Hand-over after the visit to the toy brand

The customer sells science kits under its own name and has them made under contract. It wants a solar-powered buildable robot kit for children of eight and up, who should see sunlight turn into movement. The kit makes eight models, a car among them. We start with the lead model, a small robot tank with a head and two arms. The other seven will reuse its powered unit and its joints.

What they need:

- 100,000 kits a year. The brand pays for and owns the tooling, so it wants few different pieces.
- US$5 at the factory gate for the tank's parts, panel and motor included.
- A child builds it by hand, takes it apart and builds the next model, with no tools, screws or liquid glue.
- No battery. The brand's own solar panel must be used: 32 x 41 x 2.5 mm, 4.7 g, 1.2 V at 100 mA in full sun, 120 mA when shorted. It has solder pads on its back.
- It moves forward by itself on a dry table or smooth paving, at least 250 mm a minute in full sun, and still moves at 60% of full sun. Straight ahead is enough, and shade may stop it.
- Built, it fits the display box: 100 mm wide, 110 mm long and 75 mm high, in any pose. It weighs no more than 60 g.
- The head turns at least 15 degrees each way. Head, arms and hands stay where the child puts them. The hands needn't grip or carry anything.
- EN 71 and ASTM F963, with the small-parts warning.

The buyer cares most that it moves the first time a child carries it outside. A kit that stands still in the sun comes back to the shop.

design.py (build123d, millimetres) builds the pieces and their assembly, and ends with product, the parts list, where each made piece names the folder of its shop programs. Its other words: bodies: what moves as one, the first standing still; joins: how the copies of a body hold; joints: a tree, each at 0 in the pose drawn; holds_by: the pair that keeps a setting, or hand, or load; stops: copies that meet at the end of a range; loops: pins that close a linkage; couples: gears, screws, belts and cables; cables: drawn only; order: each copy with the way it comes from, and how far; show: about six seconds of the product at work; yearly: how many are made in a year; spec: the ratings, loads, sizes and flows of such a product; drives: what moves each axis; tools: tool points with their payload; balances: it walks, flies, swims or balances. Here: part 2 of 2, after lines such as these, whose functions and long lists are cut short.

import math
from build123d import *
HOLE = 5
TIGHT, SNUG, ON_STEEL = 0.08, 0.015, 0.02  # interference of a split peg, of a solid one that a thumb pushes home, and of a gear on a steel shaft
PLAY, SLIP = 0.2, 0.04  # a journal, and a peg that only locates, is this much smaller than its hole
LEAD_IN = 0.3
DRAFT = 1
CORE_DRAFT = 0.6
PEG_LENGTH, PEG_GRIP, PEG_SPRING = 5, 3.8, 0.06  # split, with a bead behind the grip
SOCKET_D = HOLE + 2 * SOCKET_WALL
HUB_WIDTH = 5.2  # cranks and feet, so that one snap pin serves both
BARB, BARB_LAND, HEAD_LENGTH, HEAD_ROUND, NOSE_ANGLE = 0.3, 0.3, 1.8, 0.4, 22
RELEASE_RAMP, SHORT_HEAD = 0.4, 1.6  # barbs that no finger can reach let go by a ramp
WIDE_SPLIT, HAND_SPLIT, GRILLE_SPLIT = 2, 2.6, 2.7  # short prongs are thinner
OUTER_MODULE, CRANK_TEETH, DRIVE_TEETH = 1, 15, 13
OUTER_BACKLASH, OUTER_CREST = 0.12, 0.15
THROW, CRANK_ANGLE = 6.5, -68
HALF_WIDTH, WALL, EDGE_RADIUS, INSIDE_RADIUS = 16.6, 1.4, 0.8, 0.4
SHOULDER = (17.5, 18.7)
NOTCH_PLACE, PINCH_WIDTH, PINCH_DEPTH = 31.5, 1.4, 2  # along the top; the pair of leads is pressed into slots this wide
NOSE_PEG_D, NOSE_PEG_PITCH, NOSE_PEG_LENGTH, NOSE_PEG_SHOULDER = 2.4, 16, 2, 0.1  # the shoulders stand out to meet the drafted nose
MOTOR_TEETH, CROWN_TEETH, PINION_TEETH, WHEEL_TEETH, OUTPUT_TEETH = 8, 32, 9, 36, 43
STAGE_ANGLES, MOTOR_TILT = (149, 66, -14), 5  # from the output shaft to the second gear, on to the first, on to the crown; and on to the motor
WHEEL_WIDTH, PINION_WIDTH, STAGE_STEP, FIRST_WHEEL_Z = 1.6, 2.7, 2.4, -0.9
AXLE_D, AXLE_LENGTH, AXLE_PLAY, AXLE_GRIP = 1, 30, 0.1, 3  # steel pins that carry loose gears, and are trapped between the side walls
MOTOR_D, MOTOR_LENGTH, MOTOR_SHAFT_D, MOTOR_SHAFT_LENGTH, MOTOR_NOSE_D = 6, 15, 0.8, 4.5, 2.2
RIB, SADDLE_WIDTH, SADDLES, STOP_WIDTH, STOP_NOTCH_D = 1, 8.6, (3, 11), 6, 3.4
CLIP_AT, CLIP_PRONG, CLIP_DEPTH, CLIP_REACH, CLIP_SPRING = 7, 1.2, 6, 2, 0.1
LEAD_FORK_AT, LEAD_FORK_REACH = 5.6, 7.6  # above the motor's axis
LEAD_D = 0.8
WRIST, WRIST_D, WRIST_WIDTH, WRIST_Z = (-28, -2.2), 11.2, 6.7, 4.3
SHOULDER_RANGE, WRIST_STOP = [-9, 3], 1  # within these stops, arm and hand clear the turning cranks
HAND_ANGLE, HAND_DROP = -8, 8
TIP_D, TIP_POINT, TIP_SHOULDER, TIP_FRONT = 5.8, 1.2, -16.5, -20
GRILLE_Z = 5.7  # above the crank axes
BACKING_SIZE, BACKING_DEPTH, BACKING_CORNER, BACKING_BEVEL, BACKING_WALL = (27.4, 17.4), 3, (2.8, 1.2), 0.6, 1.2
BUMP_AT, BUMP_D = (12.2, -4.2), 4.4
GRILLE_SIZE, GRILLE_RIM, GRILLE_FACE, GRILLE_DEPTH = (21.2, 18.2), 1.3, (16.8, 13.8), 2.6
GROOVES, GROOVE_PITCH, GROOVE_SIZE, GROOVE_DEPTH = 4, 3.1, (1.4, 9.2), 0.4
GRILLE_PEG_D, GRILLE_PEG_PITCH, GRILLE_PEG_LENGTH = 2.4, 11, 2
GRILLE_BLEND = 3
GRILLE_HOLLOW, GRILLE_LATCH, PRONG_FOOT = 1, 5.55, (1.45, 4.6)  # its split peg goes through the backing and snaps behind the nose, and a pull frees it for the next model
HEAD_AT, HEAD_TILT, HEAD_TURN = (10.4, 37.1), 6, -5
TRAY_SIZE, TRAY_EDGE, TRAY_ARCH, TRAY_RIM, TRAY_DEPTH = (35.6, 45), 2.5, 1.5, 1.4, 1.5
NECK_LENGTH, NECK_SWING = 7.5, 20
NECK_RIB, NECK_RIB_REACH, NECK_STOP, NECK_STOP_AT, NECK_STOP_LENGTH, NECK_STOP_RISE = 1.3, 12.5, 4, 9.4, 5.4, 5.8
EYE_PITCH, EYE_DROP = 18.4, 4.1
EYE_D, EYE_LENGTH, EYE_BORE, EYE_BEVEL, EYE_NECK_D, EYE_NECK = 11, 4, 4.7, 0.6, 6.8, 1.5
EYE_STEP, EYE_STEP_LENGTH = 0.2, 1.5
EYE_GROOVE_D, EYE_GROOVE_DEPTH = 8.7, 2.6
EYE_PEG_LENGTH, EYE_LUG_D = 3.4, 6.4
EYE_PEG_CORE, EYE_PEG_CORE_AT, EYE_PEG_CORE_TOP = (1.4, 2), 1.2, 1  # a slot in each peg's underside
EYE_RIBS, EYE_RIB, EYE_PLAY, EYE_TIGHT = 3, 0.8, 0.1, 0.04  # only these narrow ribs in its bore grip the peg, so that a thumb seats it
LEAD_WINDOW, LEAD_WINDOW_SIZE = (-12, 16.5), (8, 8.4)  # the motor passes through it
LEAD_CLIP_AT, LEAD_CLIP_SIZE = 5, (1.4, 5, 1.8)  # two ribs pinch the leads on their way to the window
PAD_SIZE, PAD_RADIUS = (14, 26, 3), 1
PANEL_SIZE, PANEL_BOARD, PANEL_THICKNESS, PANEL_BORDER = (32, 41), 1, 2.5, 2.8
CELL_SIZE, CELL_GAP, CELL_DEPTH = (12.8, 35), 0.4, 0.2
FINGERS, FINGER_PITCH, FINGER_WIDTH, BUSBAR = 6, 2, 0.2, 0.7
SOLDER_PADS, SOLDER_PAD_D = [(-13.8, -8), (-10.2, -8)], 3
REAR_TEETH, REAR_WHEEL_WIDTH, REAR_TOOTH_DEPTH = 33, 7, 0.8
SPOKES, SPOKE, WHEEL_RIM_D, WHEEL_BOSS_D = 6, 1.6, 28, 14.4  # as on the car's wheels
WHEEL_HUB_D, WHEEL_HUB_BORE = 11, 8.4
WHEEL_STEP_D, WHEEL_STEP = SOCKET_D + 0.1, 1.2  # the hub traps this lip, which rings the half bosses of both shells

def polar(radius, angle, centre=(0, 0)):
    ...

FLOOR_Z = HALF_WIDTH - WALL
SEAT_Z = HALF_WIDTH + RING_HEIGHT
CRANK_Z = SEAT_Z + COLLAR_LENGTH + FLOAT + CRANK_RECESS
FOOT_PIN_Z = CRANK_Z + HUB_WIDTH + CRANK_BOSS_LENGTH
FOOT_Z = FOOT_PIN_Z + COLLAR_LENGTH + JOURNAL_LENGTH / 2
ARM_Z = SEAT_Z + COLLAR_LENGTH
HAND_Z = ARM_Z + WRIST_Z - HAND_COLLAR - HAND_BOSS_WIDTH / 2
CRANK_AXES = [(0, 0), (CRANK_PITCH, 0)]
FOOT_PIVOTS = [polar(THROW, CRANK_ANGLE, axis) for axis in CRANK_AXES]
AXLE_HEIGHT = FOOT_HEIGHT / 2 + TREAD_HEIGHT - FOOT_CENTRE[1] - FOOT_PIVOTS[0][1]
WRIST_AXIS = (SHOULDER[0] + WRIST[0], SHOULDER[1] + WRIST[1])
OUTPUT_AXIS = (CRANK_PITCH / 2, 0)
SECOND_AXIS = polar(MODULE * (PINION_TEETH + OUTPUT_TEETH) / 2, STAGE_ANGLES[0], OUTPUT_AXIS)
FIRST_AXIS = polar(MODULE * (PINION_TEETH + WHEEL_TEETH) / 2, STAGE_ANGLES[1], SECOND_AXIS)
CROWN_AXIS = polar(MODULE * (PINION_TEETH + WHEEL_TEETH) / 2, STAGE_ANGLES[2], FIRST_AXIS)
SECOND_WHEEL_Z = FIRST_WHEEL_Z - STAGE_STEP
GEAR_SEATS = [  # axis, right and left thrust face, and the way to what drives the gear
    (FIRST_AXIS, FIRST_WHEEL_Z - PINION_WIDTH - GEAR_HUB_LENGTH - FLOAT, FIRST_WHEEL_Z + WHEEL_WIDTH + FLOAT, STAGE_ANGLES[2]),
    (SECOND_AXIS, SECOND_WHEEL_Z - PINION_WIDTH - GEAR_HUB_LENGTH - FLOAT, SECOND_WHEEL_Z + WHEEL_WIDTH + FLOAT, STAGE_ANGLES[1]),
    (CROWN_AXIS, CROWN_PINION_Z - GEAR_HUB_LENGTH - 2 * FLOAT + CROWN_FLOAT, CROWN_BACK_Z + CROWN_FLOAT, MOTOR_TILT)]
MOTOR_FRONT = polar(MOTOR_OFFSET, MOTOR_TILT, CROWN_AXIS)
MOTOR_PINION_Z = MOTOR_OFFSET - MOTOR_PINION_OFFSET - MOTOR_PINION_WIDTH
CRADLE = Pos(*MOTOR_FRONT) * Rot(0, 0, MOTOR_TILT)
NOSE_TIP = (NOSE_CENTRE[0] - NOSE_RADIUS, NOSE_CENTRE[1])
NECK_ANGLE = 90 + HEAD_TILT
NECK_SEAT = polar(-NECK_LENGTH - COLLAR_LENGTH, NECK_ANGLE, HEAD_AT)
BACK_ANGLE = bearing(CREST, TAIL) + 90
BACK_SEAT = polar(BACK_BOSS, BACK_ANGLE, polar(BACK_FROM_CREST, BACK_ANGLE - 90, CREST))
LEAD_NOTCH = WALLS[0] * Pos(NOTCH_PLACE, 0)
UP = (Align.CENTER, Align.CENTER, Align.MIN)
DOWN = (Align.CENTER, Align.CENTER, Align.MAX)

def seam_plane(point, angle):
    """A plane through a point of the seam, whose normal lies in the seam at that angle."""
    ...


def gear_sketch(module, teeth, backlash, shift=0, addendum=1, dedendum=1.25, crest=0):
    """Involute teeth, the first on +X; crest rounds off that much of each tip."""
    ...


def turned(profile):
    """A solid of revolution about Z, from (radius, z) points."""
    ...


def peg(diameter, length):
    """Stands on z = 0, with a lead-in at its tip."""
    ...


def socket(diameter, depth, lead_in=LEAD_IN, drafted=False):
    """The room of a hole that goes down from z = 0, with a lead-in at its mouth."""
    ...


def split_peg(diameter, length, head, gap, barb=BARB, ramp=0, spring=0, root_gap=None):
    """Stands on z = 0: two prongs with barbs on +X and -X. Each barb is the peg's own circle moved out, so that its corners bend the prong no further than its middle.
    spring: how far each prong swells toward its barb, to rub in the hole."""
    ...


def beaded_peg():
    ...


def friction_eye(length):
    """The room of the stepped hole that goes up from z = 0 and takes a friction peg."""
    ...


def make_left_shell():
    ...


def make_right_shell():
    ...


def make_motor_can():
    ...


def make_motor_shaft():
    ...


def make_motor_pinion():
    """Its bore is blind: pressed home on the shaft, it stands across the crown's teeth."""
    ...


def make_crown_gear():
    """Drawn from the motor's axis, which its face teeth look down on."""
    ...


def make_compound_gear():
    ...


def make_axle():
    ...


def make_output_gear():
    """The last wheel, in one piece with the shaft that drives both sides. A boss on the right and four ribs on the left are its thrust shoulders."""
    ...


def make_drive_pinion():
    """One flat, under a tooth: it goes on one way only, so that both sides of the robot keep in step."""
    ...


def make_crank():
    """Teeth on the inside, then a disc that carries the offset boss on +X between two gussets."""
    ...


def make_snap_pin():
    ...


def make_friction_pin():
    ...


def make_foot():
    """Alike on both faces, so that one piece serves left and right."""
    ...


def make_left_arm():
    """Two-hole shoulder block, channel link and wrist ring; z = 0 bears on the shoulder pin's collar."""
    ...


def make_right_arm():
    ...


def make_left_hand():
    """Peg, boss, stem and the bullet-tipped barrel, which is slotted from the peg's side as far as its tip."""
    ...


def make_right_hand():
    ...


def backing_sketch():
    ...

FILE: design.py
def make_backing():
    """A shallow box with cut corners, open toward the nose at z = 0."""
    with BuildPart() as backing:
        extrude(backing_sketch(), BACKING_DEPTH, taper=2)
        chamfer(backing.edges().group_by(Axis.Z)[-1], BACKING_BEVEL)
        with BuildPart() as bumps:
            with BuildSketch():
                with Locations(BUMP_AT, (-BUMP_AT[0], BUMP_AT[1])):
                    Circle(BUMP_D / 2)
            extrude(amount=BACKING_DEPTH + 0.1, taper=2)
            fillet(bumps.edges().group_by(Axis.Z)[-1], BACKING_BEVEL)
        with BuildSketch():
            add(backing_sketch())
            offset(amount=-BACKING_WALL)
        extrude(amount=BACKING_DEPTH - WALL, taper=2, mode=Mode.SUBTRACT)
        with Locations(Pos(0, NOSE_TIP[1] - GRILLE_Z, 0) * Rot(180, 0, 0)):  # pegs into the nose
            with GridLocations(NOSE_PEG_PITCH, 0, 2, 1):
                add(peg(NOSE_PEG_D + SNUG, NOSE_PEG_LENGTH))
                with Locations((0, 0, NOSE_PEG_SHOULDER)):
                    Cylinder(NOSE_PEG_D / 2 + 0.5, BACKING_DEPTH - WALL + NOSE_PEG_SHOULDER, align=DOWN)
        with Locations((0, 0, BACKING_DEPTH)):
            with GridLocations(0, GRILLE_PEG_PITCH, 1, 2):
                add(socket(GRILLE_PEG_D, BACKING_DEPTH, 0.2), mode=Mode.SUBTRACT)
            Hole(HOLE / 2 + BARB + PLAY / 2)
    return backing.part


def make_grille():
    with BuildPart() as grille:
        with BuildSketch():
            RectangleRounded(*GRILLE_SIZE, 0.6)
        extrude(amount=GRILLE_RIM)
        for z, size, corner in ((GRILLE_RIM, GRILLE_SIZE, 0.6), (GRILLE_DEPTH, GRILLE_FACE, 1.5)):
            with BuildSketch(Plane.XY.offset(z)):
                RectangleRounded(*size, corner)
        loft(ruled=True)
        fillet(grille.edges().group_by(Axis.Z)[-1], GRILLE_BLEND)
        with BuildSketch(Plane.XY.offset(GRILLE_DEPTH)):
            with GridLocations(GROOVE_PITCH, 0, GROOVES, 1):
                Rectangle(*GROOVE_SIZE)
        extrude(amount=-GROOVE_DEPTH, taper=15, mode=Mode.SUBTRACT)
        with BuildSketch():  # hollow back, with the latch between two shouldered pegs that keep it square
            RectangleRounded(GRILLE_SIZE[0] - 2 * WALL, GRILLE_SIZE[1] - 2 * WALL, 1)
        extrude(amount=GRILLE_HOLLOW, taper=30, mode=Mode.SUBTRACT)
        with Locations(Rot(180, 0, 0)):
            with GridLocations(0, GRILLE_PEG_PITCH, 1, 2):
                add(peg(GRILLE_PEG_D - PLAY / 2, GRILLE_PEG_LENGTH))
                Cylinder(GRILLE_PEG_D / 2 + 0.4, GRILLE_HOLLOW, align=DOWN)
            with Locations((0, 0, -GRILLE_HOLLOW)):
                add(split_peg(HOLE - SLIP, GRILLE_LATCH, SHORT_HEAD, GRILLE_SPLIT, BARB + SLIP / 2, RELEASE_RAMP))
            with GridLocations(GRILLE_SPLIT + PRONG_FOOT[0], 0, 2, 1):
                Box(*PRONG_FOOT, GRILLE_HOLLOW, align=DOWN)
    return grille.part


def make_tray():
    """A rimmed dish with an arched underside, two eye pegs in front, the neck socket below and a window for the leads."""
    width, length = TRAY_SIZE
    front = Plane.XZ.offset(length / 2)
    with BuildPart() as tray:
        with BuildSketch(Plane.XZ):
            with BuildLine():
                Polyline((-width / 2, -TRAY_EDGE), (0.1 - width / 2, 0), (width / 2 - 0.1, 0), (width / 2, -TRAY_EDGE))
                ThreePointArc((width / 2, -TRAY_EDGE), (0, -TRAY_EDGE - TRAY_ARCH), (-width / 2, -TRAY_EDGE))
            make_face()
        extrude(amount=length / 2, both=True)
        with BuildPart() as lugs:
            with BuildSketch(front):
                with Locations((0, -EYE_DROP)):
                    with GridLocations(EYE_PITCH, 0, 2, 1):
                        Circle(EYE_LUG_D / 2)
            extrude(amount=-TRAY_RIM - PLAY)
            with BuildSketch(Plane.XY.offset(-TRAY_EDGE)):
                with Locations((0, -length / 2)):
                    Rectangle(width, 2 * TRAY_RIM + PLAY)
            extrude(amount=-EYE_LUG_D, taper=DRAFT, mode=Mode.INTERSECT)
        with BuildSketch(Plane.YZ):  # draft on both ends
            end, inner = length / 2, length / 2 - 0.1
            Polygon((-inner, 0), (-end, -TRAY_EDGE), (-end, -EYE_DROP), (-inner, -NECK_LENGTH), (inner, -NECK_LENGTH), (end, -TRAY_EDGE), (inner, 0), align=None)
        extrude(amount=width, both=True, mode=Mode.INTERSECT)
        fillet(tray.edges().group_by(Axis.Z)[-1], 0.3)
        with BuildSketch():
            Rectangle(width - 2 * TRAY_RIM, length - 2 * TRAY_RIM)
        extrude(amount=-TRAY_DEPTH, taper=5, mode=Mode.SUBTRACT)
        with BuildSketch(Plane.XY.offset(-TRAY_EDGE)):
            with Locations(LEAD_WINDOW):
                RectangleRounded(*LEAD_WINDOW_SIZE, 1)
        extrude(amount=TRAY_ARCH, both=True, taper=-DRAFT, mode=Mode.SUBTRACT)
        with BuildPart() as clip:
            with Locations((LEAD_WINDOW[0], LEAD_CLIP_AT, -TRAY_DEPTH)):
                with GridLocations(PINCH_WIDTH + LEAD_CLIP_SIZE[0], 0, 2, 1):
                    Box(*LEAD_CLIP_SIZE, align=UP)
            chamfer(clip.edges().group_by(Axis.Z)[-1], LEAD_IN)
        with Locations(front.offset(-0.1)):
            with Locations((0, -EYE_DROP)):
                with GridLocations(EYE_PITCH, 0, 2, 1):
                    add(peg(EYE_BORE - EYE_PLAY, EYE_PEG_LENGTH))
        with Locations((0, -length / 2 - EYE_PEG_CORE_AT, EYE_PEG_CORE_TOP - EYE_DROP)):
            with GridLocations(EYE_PITCH, 0, 2, 1):
                Box(*EYE_PEG_CORE, EYE_BORE, align=DOWN, mode=Mode.SUBTRACT)
        with BuildSketch(Plane.XY.offset(-NECK_LENGTH)):
            Circle(SOCKET_D / 2)
        extrude(amount=NECK_LENGTH - TRAY_EDGE, taper=-DRAFT)
        with BuildSketch(Plane.XY.offset(-NECK_LENGTH)):  # two ribs brace the socket, and end the head's swing
            for side in (1, -1):
                with Locations(Rot(0, 0, -side * NECK_SWING)):
                    with Locations((side * (NECK_STOP + NECK_RIB + 0.1) / 2, 0)):
                        Rectangle(NECK_RIB, NECK_RIB_REACH, align=(Align.CENTER, Align.MIN))
        extrude(amount=NECK_LENGTH - TRAY_EDGE, taper=-DRAFT)
        with Locations((0, 0, -NECK_LENGTH)):
            add(friction_eye(NECK_LENGTH), mode=Mode.SUBTRACT)
    return tray.part


def make_eye():
    """Its neck bears on the tray at z = 0."""
    bore, outer, front = EYE_BORE / 2, EYE_D / 2, EYE_NECK + EYE_LENGTH
    grip, step = (EYE_BORE - EYE_PLAY - EYE_TIGHT) / 2, front - EYE_STEP_LENGTH
    with BuildPart() as eye:
        add(turned([(bore + LEAD_IN, 0), (EYE_NECK_D / 2, 0), (EYE_NECK_D / 2 + 0.05, EYE_NECK), (outer, EYE_NECK), (outer - 0.05, step), (outer - EYE_STEP, step),
                    (outer - EYE_STEP, front - EYE_BEVEL), (outer - EYE_STEP - EYE_BEVEL, front), (bore + EYE_BEVEL, front), (bore, front - EYE_BEVEL), (bore, LEAD_IN)]))
        with BuildPart() as ribs:
            add(turned([(bore + EYE_PLAY, LEAD_IN), (bore, LEAD_IN), (grip, 2 * LEAD_IN), (grip, EYE_PEG_LENGTH), (bore + EYE_PLAY, EYE_PEG_LENGTH)]))
            with BuildSketch():
                with PolarLocations(bore, EYE_RIBS, 90):
                    Rectangle(bore, EYE_RIB)
            extrude(amount=front, mode=Mode.INTERSECT)
        with BuildSketch(Plane.XY.offset(EYE_NECK)):
            Circle(EYE_GROOVE_D / 2)
            Circle(EYE_NECK_D / 2 + 0.05, mode=Mode.SUBTRACT)
        extrude(amount=EYE_GROOVE_DEPTH, mode=Mode.SUBTRACT)
    return eye.part


def make_foam_pad():
    with BuildPart() as pad:
        with BuildSketch():
            RectangleRounded(*PAD_SIZE[:2], PAD_RADIUS)
        extrude(amount=PAD_SIZE[2])
    return pad.part


def cell_sketch(conductors):
    """The two cells, or the fingers and bus bars that lie on them."""
    with BuildSketch(mode=Mode.PRIVATE) as cells:
        with GridLocations(CELL_SIZE[0] + CELL_GAP, 0, 2, 1):
            if conductors:
                with GridLocations(FINGER_PITCH, 0, FINGERS, 1):
                    Rectangle(FINGER_WIDTH, CELL_SIZE[1])
                with Locations((0, (BUSBAR - CELL_SIZE[1]) / 2)):
                    Rectangle(CELL_SIZE[0], BUSBAR)
            else:
                Rectangle(*CELL_SIZE)
    return Plane.XY.offset(PANEL_THICKNESS) * cells.sketch


def make_panel_board():
    with BuildPart() as panel:
        with BuildSketch():
            RectangleRounded(*PANEL_SIZE, 0.5)
        extrude(amount=PANEL_BOARD)
        for angle in (20, 40, 60, 75, 90):  # the epoxy runs out in a dome toward the edge
            out, up = polar(1, angle)
            inset = PANEL_BORDER * (1 - out / polar(1, 20)[0])
            with BuildSketch(Plane.XY.offset(PANEL_THICKNESS - (PANEL_THICKNESS - PANEL_BOARD) * (1 - up) / (1 - polar(1, 20)[1]))):
                RectangleRounded(PANEL_SIZE[0] - 2 * inset, PANEL_SIZE[1] - 2 * inset, 0.5 + inset / 4)
        loft()
        extrude(cell_sketch(False), -CELL_DEPTH, mode=Mode.SUBTRACT)
        with Locations(*SOLDER_PADS):
            Cylinder(SOLDER_PAD_D / 2, 0.1, align=UP, mode=Mode.SUBTRACT)
    return panel.part


def make_panel_cells():
    with BuildPart() as cells:
        extrude(cell_sketch(False), -CELL_DEPTH)
        extrude(cell_sketch(True), -CELL_DEPTH, mode=Mode.SUBTRACT)
    return cells.part


def make_panel_conductors():
    with BuildPart() as conductors:
        extrude(cell_sketch(True), -CELL_DEPTH)
        with Locations(*SOLDER_PADS):
            Cylinder(SOLDER_PAD_D / 2, 0.1, align=UP)
    return conductors.part


def make_rear_wheel():
    with BuildPart() as wheel:
        extrude(gear_sketch(OUTER_MODULE, REAR_TEETH, OUTER_BACKLASH, dedendum=REAR_TOOTH_DEPTH, crest=2 * OUTER_CREST), REAR_WHEEL_WIDTH / 2)
        with BuildSketch() as windows:
            Circle(WHEEL_RIM_D / 2)
            Circle(WHEEL_BOSS_D / 2, mode=Mode.SUBTRACT)
            with PolarLocations(WHEEL_RIM_D / 4, SPOKES):
                Rectangle(WHEEL_RIM_D / 2 + 2, SPOKE, mode=Mode.SUBTRACT)
            fillet(windows.vertices(), 0.6)
        extrude(amount=REAR_WHEEL_WIDTH / 2, taper=-DRAFT, mode=Mode.SUBTRACT)
        mirror(about=Plane.XY)
        with BuildSketch(Plane.XY.offset(REAR_WHEEL_WIDTH / 2)):
            Circle(WHEEL_HUB_D / 2)
        extrude(amount=WHEEL_STEP - REAR_WHEEL_WIDTH, taper=CORE_DRAFT, mode=Mode.SUBTRACT)
        Hole(WHEEL_STEP_D / 2)
    return wheel.part


def make_wheel_hub():
    """A cup that fills the wheel's bore, on a peg below z = 0."""
    length = REAR_WHEEL_WIDTH - WHEEL_STEP
    with BuildPart() as hub:
        with BuildSketch(Plane.XY.offset(length)):
            Circle((WHEEL_HUB_D + SNUG) / 2)
        extrude(amount=-length, taper=CORE_DRAFT)
        chamfer(hub.edges().group_by(Axis.Z)[0], LEAD_IN)
        with Locations(Rot(180, 0, 0)):
            add(beaded_peg())
        with BuildSketch(Plane.XY.offset(length)):
            Circle(WHEEL_HUB_BORE / 2)
        extrude(amount=WALL - length, taper=DRAFT, mode=Mode.SUBTRACT)
    return hub.part


def meshed(angle, teeth, other_teeth, toward):
    """The angle of a gear that lies toward that bearing from one standing at angle, and meshes with it."""
    return toward + 180 - 180 / other_teeth - (angle - toward) * teeth / other_teeth


OUTPUT_ANGLE = meshed(CRANK_ANGLE, CRANK_TEETH, DRIVE_TEETH, 0)
SECOND_ANGLE = meshed(OUTPUT_ANGLE, OUTPUT_TEETH, PINION_TEETH, STAGE_ANGLES[0])
FIRST_ANGLE = meshed(SECOND_ANGLE, WHEEL_TEETH, PINION_TEETH, STAGE_ANGLES[1])
CROWN_ANGLE = meshed(FIRST_ANGLE, WHEEL_TEETH, PINION_TEETH, STAGE_ANGLES[2])
MOTOR_ANGLE = (CROWN_ANGLE - MOTOR_TILT) * CROWN_TEETH / MOTOR_TEETH + 180 / MOTOR_TEETH

SIDE = Pos(0, 0, AXLE_HEIGHT) * Plane.YZ.location
MOTOR = SIDE * seam_plane(MOTOR_FRONT, 180 + MOTOR_TILT).location
BACK = SIDE * seam_plane(BACK_SEAT, BACK_ANGLE).location
NOSE = Pos(0, NOSE_TIP[0], AXLE_HEIGHT + GRILLE_Z) * Rot(90, 0, 0)
HEAD = Pos(0, HEAD_AT[0], AXLE_HEIGHT + HEAD_AT[1]) * Rot(HEAD_TILT, 0, HEAD_TURN)
PANEL = HEAD * Pos(0, 0, PAD_SIZE[2] - TRAY_DEPTH)
ALONG_SEAM = Rot(0, 0, 90)  # a peg in the seam springs along it, and doesn't wedge the halves apart
SIDES = (1, -1)  # the robot's left, then its right


def beside(point, z, angle=0):
    return SIDE * Pos(*point, z) * Rot(0, 0, angle)


def outward(side, point, z, angle=0):
    """On that side of the robot, with the piece's Z pointing away from the seam."""
    return beside(point, side * z, angle) * Rot(0 if side > 0 else 180, 0, 0)


if __name__ == "__main__":
    left_shell, right_shell = make_left_shell(), make_right_shell()
    motor_can, motor_shaft, motor_pinion = make_motor_can(), make_motor_shaft(), make_motor_pinion()
    crown_gear, compound_gear, output_gear, axle = make_crown_gear(), make_compound_gear(), make_output_gear(), make_axle()
    drive_pinion, crank, foot = make_drive_pinion(), make_crank(), make_foot()
    snap_pin, friction_pin = make_snap_pin(), make_friction_pin()
    left_arm, right_arm, left_hand, right_hand = make_left_arm(), make_right_arm(), make_left_hand(), make_right_hand()
    backing, grille, tray, eye, foam_pad = make_backing(), make_grille(), make_tray(), make_eye(), make_foam_pad()
    panel_board, panel_cells, panel_conductors = make_panel_board(), make_panel_cells(), make_panel_conductors()
    rear_wheel, wheel_hub = make_rear_wheel(), make_wheel_hub()
    assembly = Compound(children=[
        SIDE * right_shell,  # Right shell-1
        SIDE * left_shell,  # Left shell-1
        MOTOR * motor_can,  # Motor can-1
        MOTOR * motor_shaft,  # Motor shaft-1
        MOTOR * Pos(0, 0, MOTOR_PINION_Z) * Rot(0, 0, MOTOR_ANGLE) * Rot(180, 0, 0) * motor_pinion,  # Motor pinion-1
        beside(CROWN_AXIS, 0, CROWN_ANGLE) * crown_gear,  # Crown gear-1
        beside(FIRST_AXIS, FIRST_WHEEL_Z, FIRST_ANGLE) * compound_gear,  # Compound gear-1
        beside(SECOND_AXIS, SECOND_WHEEL_Z, SECOND_ANGLE) * compound_gear,  # Compound gear-2
        *[beside(axis, -FLOOR_Z) * axle for axis, *_ in GEAR_SEATS],  # Axle
        beside(OUTPUT_AXIS, 0, OUTPUT_ANGLE) * output_gear,  # Output gear-1
        *[outward(side, OUTPUT_AXIS, CRANK_Z, OUTPUT_ANGLE) * drive_pinion for side in SIDES],  # Drive pinion
        *[outward(side, axis, CRANK_Z, CRANK_ANGLE) * crank for side in SIDES for axis in CRANK_AXES],  # Crank
        *[outward(side, axis, SEAT_Z, 70) * snap_pin for side in SIDES for axis in CRANK_AXES],  # Snap pin
        *[outward(side, pivot, FOOT_PIN_Z, 90) * snap_pin for side in SIDES for pivot in FOOT_PIVOTS],  # Snap pin
        *[beside(FOOT_PIVOTS[0], side * FOOT_Z) * foot for side in SIDES],  # Foot
        *[outward(side, SHOULDER, SEAT_Z) * friction_pin for side in SIDES],  # Friction pin
        SIDE * seam_plane(NECK_SEAT, NECK_ANGLE).location * ALONG_SEAM * friction_pin,  # Friction pin-3
        beside(SHOULDER, ARM_Z) * left_arm,  # Left arm-1
        beside(SHOULDER, -ARM_Z) * right_arm,  # Right arm-1
        beside(WRIST_AXIS, HAND_Z, HAND_ANGLE) * left_hand,  # Left hand-1
        beside(WRIST_AXIS, -HAND_Z, HAND_ANGLE) * right_hand,  # Right hand-1
        NOSE * backing,  # Backing-1
        NOSE * Pos(0, 0, BACKING_DEPTH) * grille,  # Grille-1
        HEAD * tray,  # Tray-1
        *[HEAD * Pos(side * EYE_PITCH / 2, -TRAY_SIZE[1] / 2, -EYE_DROP) * Rot(90, 0, 0) * eye for side in SIDES],  # Eye
        HEAD * Pos(0, 0, -TRAY_DEPTH) * foam_pad,  # Foam pad-1
        PANEL * panel_board,  # Panel board-1
        PANEL * panel_cells,  # Panel cells-1
        PANEL * panel_conductors,  # Panel conductors-1
        BACK * ALONG_SEAM * wheel_hub,  # Wheel hub-1
        BACK * Pos(0, 0, REAR_WHEEL_WIDTH / 2 - WHEEL_STEP) * rear_wheel,  # Rear wheel-1
    ])

ORANGE, BLACK, WHITE, GREY = "#ee8418 plastic", "#1a1a1c plastic", "#ecebe6 plastic", "#838485 plastic"
MOTOR_NAME = "coreless solar motor 6 x 15, shaft 0.8, 1.2 V 90 mA, 9000 rpm loaded"
PANEL_NAME = "small solar panel 1.2 V 100 mA 0.12 W, 32 x 41 x 2.5, epoxy"


def moulded(name, material, finish):
    return {name: {"folder": name.lower().replace(" ", "_"), "material": material, "finish": finish}}


def at(place, point=(0, 0, 0)):
    return [round(v, 3) for v in (place * Pos(*point)).position]


def way(place, direction=(0, 0, 1)):
    return [round(v, 4) for v in (place * Pos(*direction)).position - place.position]


def hinge(name, on, point, z=0, **more):
    """A hinge across the robot, which moves the body of the same name."""
    return {"name": name, "type": "hinge", "on": on, "moves": name, "at": at(SIDE, (*point, z)), "axis": [1, 0, 0], **more}

def lead(pad, side, finish):
    """From a solder pad through the tray's clip and window, round a slack loop, through the two pinch slots of the right shell, and back to the motor's rear cap.
    Each row: body, place, the middle of the pair, its direction, and the way in which the two lie side by side."""
    x, floor, sunk = LEAD_WINDOW[0], LEAD_D / 2 - TRAY_DEPTH, -PINCH_DEPTH / 2
    notch, cradle, half_clip = SIDE * LEAD_NOTCH, SIDE * CRADLE, LEAD_CLIP_SIZE[1] / 2
    rows = [("head", HEAD, (x, LEAD_CLIP_AT - half_clip, floor), (0, 1, 0), (1, 0, 0)),
            ("head", HEAD, (x, LEAD_WINDOW[1] - LEAD_WINDOW_SIZE[1] / 2, floor), (0, 1, 0), (1, 0, 0)),
            ("head", HEAD, (x, LEAD_WINDOW[1], -3), (0, 1, -1), (1, 0, 0)),
            ("head", HEAD, (x - 1.5, TRAY_SIZE[1] / 2, -5.5), (-0.4, 1, 0), (1, 0.4, 0)),
            ("frame", SIDE, (42, 33, -19), (1, -0.4, -0.6), (0.6, 0, 1)),
            ("frame", SIDE, (45, 28.5, -21), (0, -1, 0), (0, 0, 1)),
            ("frame", SIDE, (40.5, 24, -21), (-1, 0, 0), (0, 0, 1)),
            ("frame", SIDE, (35, 29.5, -19), (-0.3, 0.7, 0.7), (1, 0.2, 0.2)),
            ("frame", notch, (0, 3, -12), (0, 0, 1), (1, 0, 0)),
            ("frame", notch, (0, 3, sunk - 3), (0, 0, 1), (1, 0, 0)),
            ("frame", notch, (0, 0, sunk), (0, -1, 0), (1, 0, 0)),
            ("frame", notch, (0, -WALL, sunk), (0, -1, 0), (1, 0, 0)),
            ("frame", cradle, (CLIP_AT, LEAD_FORK_AT + 3, sunk), (0, -1, 0), (1, 0, 0)),
            ("frame", cradle, (SADDLES[1] - RIB, LEAD_FORK_AT, sunk), (1, 0, 0), (0, 1, 0)),
            ("frame", cradle, (SADDLES[1] + RIB, LEAD_FORK_AT, sunk), (1, 0, 0), (0, 1, 0)),
            ("frame", cradle, (MOTOR_LENGTH + 2, 5.4, -4.7), (0.9, -0.8, -0.5), (0.4, 1, 0)),
            ("frame", cradle, (MOTOR_LENGTH + 4.7, 1.2, -2.7), (-0.1, -0.5, 1), (1, 0, 0)),
            ("frame", cradle, (MOTOR_LENGTH + 1.2, 0, 0), (-1, 0, 0), (0, -1, 0)),
            ("frame", cradle, (MOTOR_LENGTH - 0.4, 0, 0), (-1, 0, 0), (0, -1, 0))]
    return {"d": LEAD_D, "finish": finish, "through": [["head", at(PANEL, (*pad, -LEAD_D / 2)), way(PANEL, (0, 1, 0))]] + [
        [body, at(place, Vector(point) + Vector(across).normalized() * side * PINCH_WIDTH / 4), way(place, direction)] for body, place, point, direction, across in rows]}


LEFT, FRONT = [1, 0, 0], [0, -1, 0]
SHELLS = ["Right shell-1", "Left shell-1"]
CRANKS = ["left front crank", "left rear crank", "right front crank", "right rear crank"]
HANDED = [(1, 1, "left", "Left"), (2, -1, "right", "Right")]
NECK_RANGE = [-NECK_SWING - HEAD_TURN, NECK_SWING - HEAD_TURN]
WRIST_RANGES = {"left": [-216, WRIST_STOP], "right": [-98, WRIST_STOP]}
MOTOR_RPM, MOTOR_TORQUE = 9000, 0.000055  # loaded, in full sun; N m
MOTOR_MA, SHORT_CIRCUIT_MA = 90, 120  # the panel gives no more than this to a stalled motor
CROWN_EFFICIENCY, SPUR_EFFICIENCY, AXLE_EFFICIENCY, JOURNAL_EFFICIENCY = 0.85, 0.91, 0.92, 0.95  # dry
GEARBOX_RATIO = CROWN_TEETH / MOTOR_TEETH * (WHEEL_TEETH / PINION_TEETH) ** 2 * OUTPUT_TEETH / PINION_TEETH
OUTPUT_TORQUE = MOTOR_TORQUE * GEARBOX_RATIO * CROWN_EFFICIENCY * (SPUR_EFFICIENCY * AXLE_EFFICIENCY) ** 3 * JOURNAL_EFFICIENCY
# Lifting the body takes 3.2 mN m at the cranks, and 4.9 with the friction of acetal on the overhung nylon pins.
# The train gives 8.4 there, at 26 rpm: the body lifts at 53 mA, which the panel gives in 45% of full sun.
GRAMS, LIFTED_GRAMS = 54, 50
STRIDE = 360 * CRANK_TEETH / DRIVE_TEETH  # what the output shaft turns for one step

product = {
    "name": "Robot kit, tank",
    "yearly": 100000,
    "pieces": {
        **moulded("Right shell", "ABS", ORANGE),
        **moulded("Left shell", "ABS", ORANGE),
        **moulded("Tray", "ABS", ORANGE),
        **moulded("Foot", "ABS", BLACK),
        **moulded("Left arm", "ABS", BLACK),
        **moulded("Right arm", "ABS", BLACK),
        **moulded("Eye", "ABS", BLACK),
        **moulded("Backing", "ABS", GREY),
        **moulded("Snap pin", "PA6", GREY),
        **moulded("Friction pin", "acetal (POM)", GREY),
        **moulded("Grille", "acetal (POM)", WHITE),
        **moulded("Left hand", "acetal (POM)", WHITE),
        **moulded("Right hand", "acetal (POM)", WHITE),
        **moulded("Crank", "acetal (POM)", WHITE),
        **moulded("Drive pinion", "acetal (POM)", WHITE),
        **moulded("Rear wheel", "acetal (POM)", WHITE),
        **moulded("Wheel hub", "acetal (POM)", ORANGE),
        **moulded("Output gear", "acetal (POM)", ORANGE),
        **moulded("Compound gear", "acetal (POM)", BLACK),
        **moulded("Crown gear", "acetal (POM)", "#d8321e plastic"),
        **moulded("Motor pinion", "acetal (POM)", WHITE),
        "Foam pad": {"folder": "foam_pad", "material": "foam", "finish": "white foam"},
        "Axle": {"bought": f"ISO2338 {AXLE_D}x{AXLE_LENGTH}"},
        "Motor can": {"bought": MOTOR_NAME, "material": "steel, nickel plated", "finish": "nickel", "grams": 1.7},
        "Motor shaft": {"bought": MOTOR_NAME, "material": "stainless steel", "finish": "steel", "grams": 0.065},
        "Panel board": {"bought": PANEL_NAME, "material": "fibreglass and epoxy", "finish": "#0c0c0e plastic", "grams": 4.2},
        "Panel cells": {"bought": PANEL_NAME, "material": "silicon", "finish": "#151a38 plastic", "grams": 0.4},
        "Panel conductors": {"bought": PANEL_NAME, "material": "tinned copper", "finish": "tinned", "grams": 0.1},
    },
    "bodies": {
        "frame": SHELLS,
        "rotor": ["Motor shaft-1", "Motor pinion-1"],
        "crown": ["Crown gear-1"],
        "first gear": ["Compound gear-1"],
        "second gear": ["Compound gear-2"],
        "output": ["Output gear-1", "Drive pinion-1", "Drive pinion-2"],
        **{name: [f"Crank-{k}", f"Snap pin-{k + 4}"] for k, name in enumerate(CRANKS, 1)},
        **{f"{hand} foot": [f"Foot-{k}"] for k, _, hand, _ in HANDED},
        **{f"{hand} shoulder": [f"{Hand} arm-1"] for _, _, hand, Hand in HANDED},
        **{f"{hand} wrist": [f"{Hand} hand-1"] for _, _, hand, Hand in HANDED},
        "head": ["Tray-1", "Eye-1", "Eye-2", "Foam pad-1", "Panel board-1", "Panel cells-1", "Panel conductors-1"],
    },
    # The axles are trapped between the shells; each drive pinion slips on its flat, and is trapped by the discs of two cranks.
    "joins": [
        ["Left shell-1", "Right shell-1", "snap"],  # three latches, which a fingernail lifts
        *[[copy, shell, "press"] for copy in ("Friction pin-3", "Wheel hub-1", "Backing-1") for shell in SHELLS],
        ["Motor can-1", "Right shell-1", "press"],  # into the sprung fork
        ["Motor pinion-1", "Motor shaft-1", "press"],
        *[[f"Snap pin-{k}", "Left shell-1" if k < 3 else "Right shell-1", "press"] for k in (1, 2, 3, 4)],
        *[[f"Snap pin-{k + 4}", f"Crank-{k}", "press"] for k in (1, 2, 3, 4)],
        *[[f"Friction pin-{k}", f"{Hand} shell-1", "press"] for k, _, _, Hand in HANDED],
        ["Rear wheel-1", "Wheel hub-1", "press"],
        *[["Grille-1", shell, "snap"] for shell in SHELLS],  # it traps the backing
        *[[f"Eye-{k}", "Tray-1", "press"] for k in (1, 2)],
        ["Foam pad-1", "Tray-1", "glue"],  # self-adhesive on both faces
        ["Panel board-1", "Foam pad-1", "glue"],
        ["Panel cells-1", "Panel board-1", "glue"],
        *[[f"Crank-{k}", f"Snap pin-{k}", "snap"] for k in (1, 2, 3, 4)],
        *[[f"Foot-{(k + 1) // 2}", f"Snap pin-{k + 4}", "snap"] for k in (1, 2, 3, 4)],
        *[[f"{Hand} arm-1", other, "snap"] for k, _, _, Hand in HANDED for other in (f"Friction pin-{k}", f"{Hand} hand-1")],
        ["Tray-1", "Friction pin-3", "snap"],
    ],
    # Shoulders, wrists and neck are held by the sprung prongs of their pegs, drawn at their free width.
    "joints": [
        hinge("output", "frame", OUTPUT_AXIS),
        hinge("second gear", "frame", SECOND_AXIS),
        hinge("first gear", "frame", FIRST_AXIS),
        hinge("crown", "frame", CROWN_AXIS),
        {"name": "rotor", "type": "hinge", "on": "frame", "moves": "rotor", "at": at(MOTOR), "axis": way(MOTOR)},
        *[hinge(name, "frame", CRANK_AXES[k % 2], SIDES[k // 2] * (CRANK_Z + HUB_WIDTH / 2)) for k, name in enumerate(CRANKS)],
        *[hinge(f"{hand} foot", f"{hand} front crank", FOOT_PIVOTS[0], side * FOOT_Z) for _, side, hand, _ in HANDED],
        *[hinge(f"{hand} shoulder", "frame", SHOULDER, side * (ARM_Z + PEG_LENGTH / 2), range=SHOULDER_RANGE, holds_by=[f"{Hand} arm-1", f"Friction pin-{k}"]) for k, side, hand, Hand in HANDED],
        *[hinge(f"{hand} wrist", f"{hand} shoulder", WRIST_AXIS, side * (ARM_Z + WRIST_Z + PEG_LENGTH / 2), range=WRIST_RANGES[hand], holds_by=[f"{Hand} hand-1", f"{Hand} arm-1"]) for _, side, hand, Hand in HANDED],
        {"name": "neck", "type": "hinge", "on": "frame", "moves": "head", "at": at(HEAD, (0, 0, PEG_LENGTH / 2 - NECK_LENGTH)), "axis": way(HEAD), "range": NECK_RANGE, "holds_by": ["Tray-1", "Friction pin-3"]},
    ],
    "stops": [
        *[{"joint": "neck", "at": angle, "between": ["Tray-1", shell]} for angle, shell in zip(NECK_RANGE, SHELLS)],
        *[{"joint": f"{hand} shoulder", "at": angle, "between": [f"{Hand} arm-1", f"{Hand} shell-1"]} for _, _, hand, Hand in HANDED for angle in SHOULDER_RANGE],
        *[{"joint": f"{hand} wrist", "at": WRIST_STOP, "between": [f"{Hand} hand-1", f"{Hand} arm-1"]} for _, _, hand, Hand in HANDED],
    ],
    "loops": [{"between": [f"{hand} foot", f"{hand} rear crank"], "at": at(SIDE, (*FOOT_PIVOTS[1], side * FOOT_Z)), "axis": LEFT} for _, side, hand, _ in HANDED],
    "couples": [
        {"follows": "second gear", "drive": "output", "ratio": -OUTPUT_TEETH / PINION_TEETH, "between": ["Compound gear-2", "Output gear-1"]},
        {"follows": "first gear", "drive": "second gear", "ratio": -WHEEL_TEETH / PINION_TEETH, "between": ["Compound gear-1", "Compound gear-2"]},
        {"follows": "crown", "drive": "first gear", "ratio": -WHEEL_TEETH / PINION_TEETH, "between": ["Crown gear-1", "Compound gear-1"]},
        {"follows": "rotor", "drive": "crown", "ratio": CROWN_TEETH / MOTOR_TEETH, "between": ["Motor pinion-1", "Crown gear-1"]},
        *[{"follows": name, "drive": "output", "ratio": -DRIVE_TEETH / CRANK_TEETH, "between": [f"Crank-{k + 1}", f"Drive pinion-{k // 2 + 1}"]} for k, name in enumerate(CRANKS)],
    ],
    "drives": [{"joint": "output", "by": ["Motor can-1", "Motor shaft-1"], "rated": round(OUTPUT_TORQUE, 4), "peak": round(OUTPUT_TORQUE * SHORT_CIRCUIT_MA / MOTOR_MA, 4), "speed": round(6 * MOTOR_RPM / GEARBOX_RATIO)}],
    "tools": [{"on": f"{Hand} hand-1", "at": at(beside(WRIST_AXIS, side * HAND_Z, HAND_ANGLE), (TIP_FRONT, -HAND_DROP, 0)), "payload_kg": 0} for _, side, _, Hand in HANDED],
    "balances": True,
    # One rail: the panel's two cells in series give 1.2 V at 100 mA in full sun.
    # Motor, 1.2 V and 90 mA: red lead from the plus pad, black lead back to the minus pad, both 30 AWG and soldered.
    # Panel and motor come wired as one unit, so there is no plug; the motor is passed through the tray's window before it goes into the gearbox.
    # The tray's clip and the right shell's slots take a pull on the leads; the loop between them lets the head turn and lift off.
    # There is no driver, switch, brake or sensor: the panel limits the stall current, and shade stops the robot.
    "cables": [lead(SOLDER_PADS[0], -1, "black rubber"), lead(SOLDER_PADS[1], 1, "red rubber")],
    "order": [
        {"group": "head", "steps": [
            {"put": ["Tray-1"]},
            {"put": ["Eye-1", "Eye-2"], "from": way(HEAD, FRONT), "travel": 8},
            {"put": ["Foam pad-1"], "from": way(HEAD), "travel": 8},
            {"put": ["Panel board-1", "Panel cells-1", "Panel conductors-1"], "from": way(HEAD), "travel": 8}]},
        {"put": ["Right shell-1"]},
        {"put": ["Axle-1", "Axle-2", "Axle-3"], "from": LEFT, "travel": 35},
        *[{"put": [gear], "from": LEFT, "travel": 35} for gear in ("Output gear-1", "Compound gear-2", "Compound gear-1")],
        {"group": "motor", "steps": [{"put": ["Motor can-1", "Motor shaft-1"]}, {"put": ["Motor pinion-1"], "from": way(MOTOR), "travel": 8}]},
        {"put": ["@motor"], "from": LEFT, "travel": 30},
        {"put": ["Crown gear-1"], "from": LEFT, "travel": 30},
        {"put": ["Left shell-1"], "from": LEFT, "travel": 30},
        *[step for k, side, hand, Hand in HANDED for out in [[side, 0, 0]] for step in (
            {"put": [f"Drive pinion-{k}"], "from": out, "travel": 12},
            {"put": [f"Snap pin-{2 * k - 1}", f"Snap pin-{2 * k}", f"Friction pin-{k}"], "from": out, "travel": 15},
            {"put": [f"Crank-{2 * k - 1}", f"Crank-{2 * k}"], "from": out, "travel": 15},
            {"put": [f"Snap pin-{2 * k + 3}", f"Snap pin-{2 * k + 4}"], "from": out, "travel": 10},
            {"put": [f"Foot-{k}"], "from": out, "travel": 12},
            {"group": f"{hand} arm", "steps": [{"put": [f"{Hand} arm-1"]}, {"put": [f"{Hand} hand-1"], "from": [-side, 0, 0], "travel": 10}]},
            {"put": [f"@{hand} arm"], "from": out, "travel": 30})],
        {"put": ["Backing-1"], "from": FRONT, "travel": 10},
        {"put": ["Grille-1"], "from": FRONT, "travel": 10},
        {"group": "wheel", "steps": [{"put": ["Rear wheel-1"]}, {"put": ["Wheel hub-1"], "from": way(BACK), "travel": 12}]},
        {"put": ["@wheel"], "from": way(BACK), "travel": 12},
        {"put": ["Friction pin-3"], "from": way(HEAD), "travel": 10},
        {"put": ["@head"], "from": way(HEAD), "travel": 20},
    ],
    "show": [
        {"move": {"left shoulder": SHOULDER_RANGE[1], "right shoulder": SHOULDER_RANGE[1], "left wrist": -60, "right wrist": -60, "neck": 20}, "seconds": 0.6},
        {"move": {"left shoulder": SHOULDER_RANGE[0], "right shoulder": SHOULDER_RANGE[0], "left wrist": WRIST_STOP, "right wrist": WRIST_STOP, "neck": -10}, "seconds": 0.6},
        {"move": {"neck": 5}, "seconds": 0.3},
        {"move": {"output": -2 * STRIDE}, "seconds": 4.8, "steady": True},
    ],
    "spec": {"grams": GRAMS, "volts": 1.2, "watts": 0.12,
             "work": [{"drive": "output", "by": "motor", "out": "left front crank", "travel": 360 * DRIVE_TEETH / CRANK_TEETH,
                       "newtons": round(LIFTED_GRAMS * 0.00981 * THROW, 1), "rated": round(1000 * OUTPUT_TORQUE, 1)}]},
}
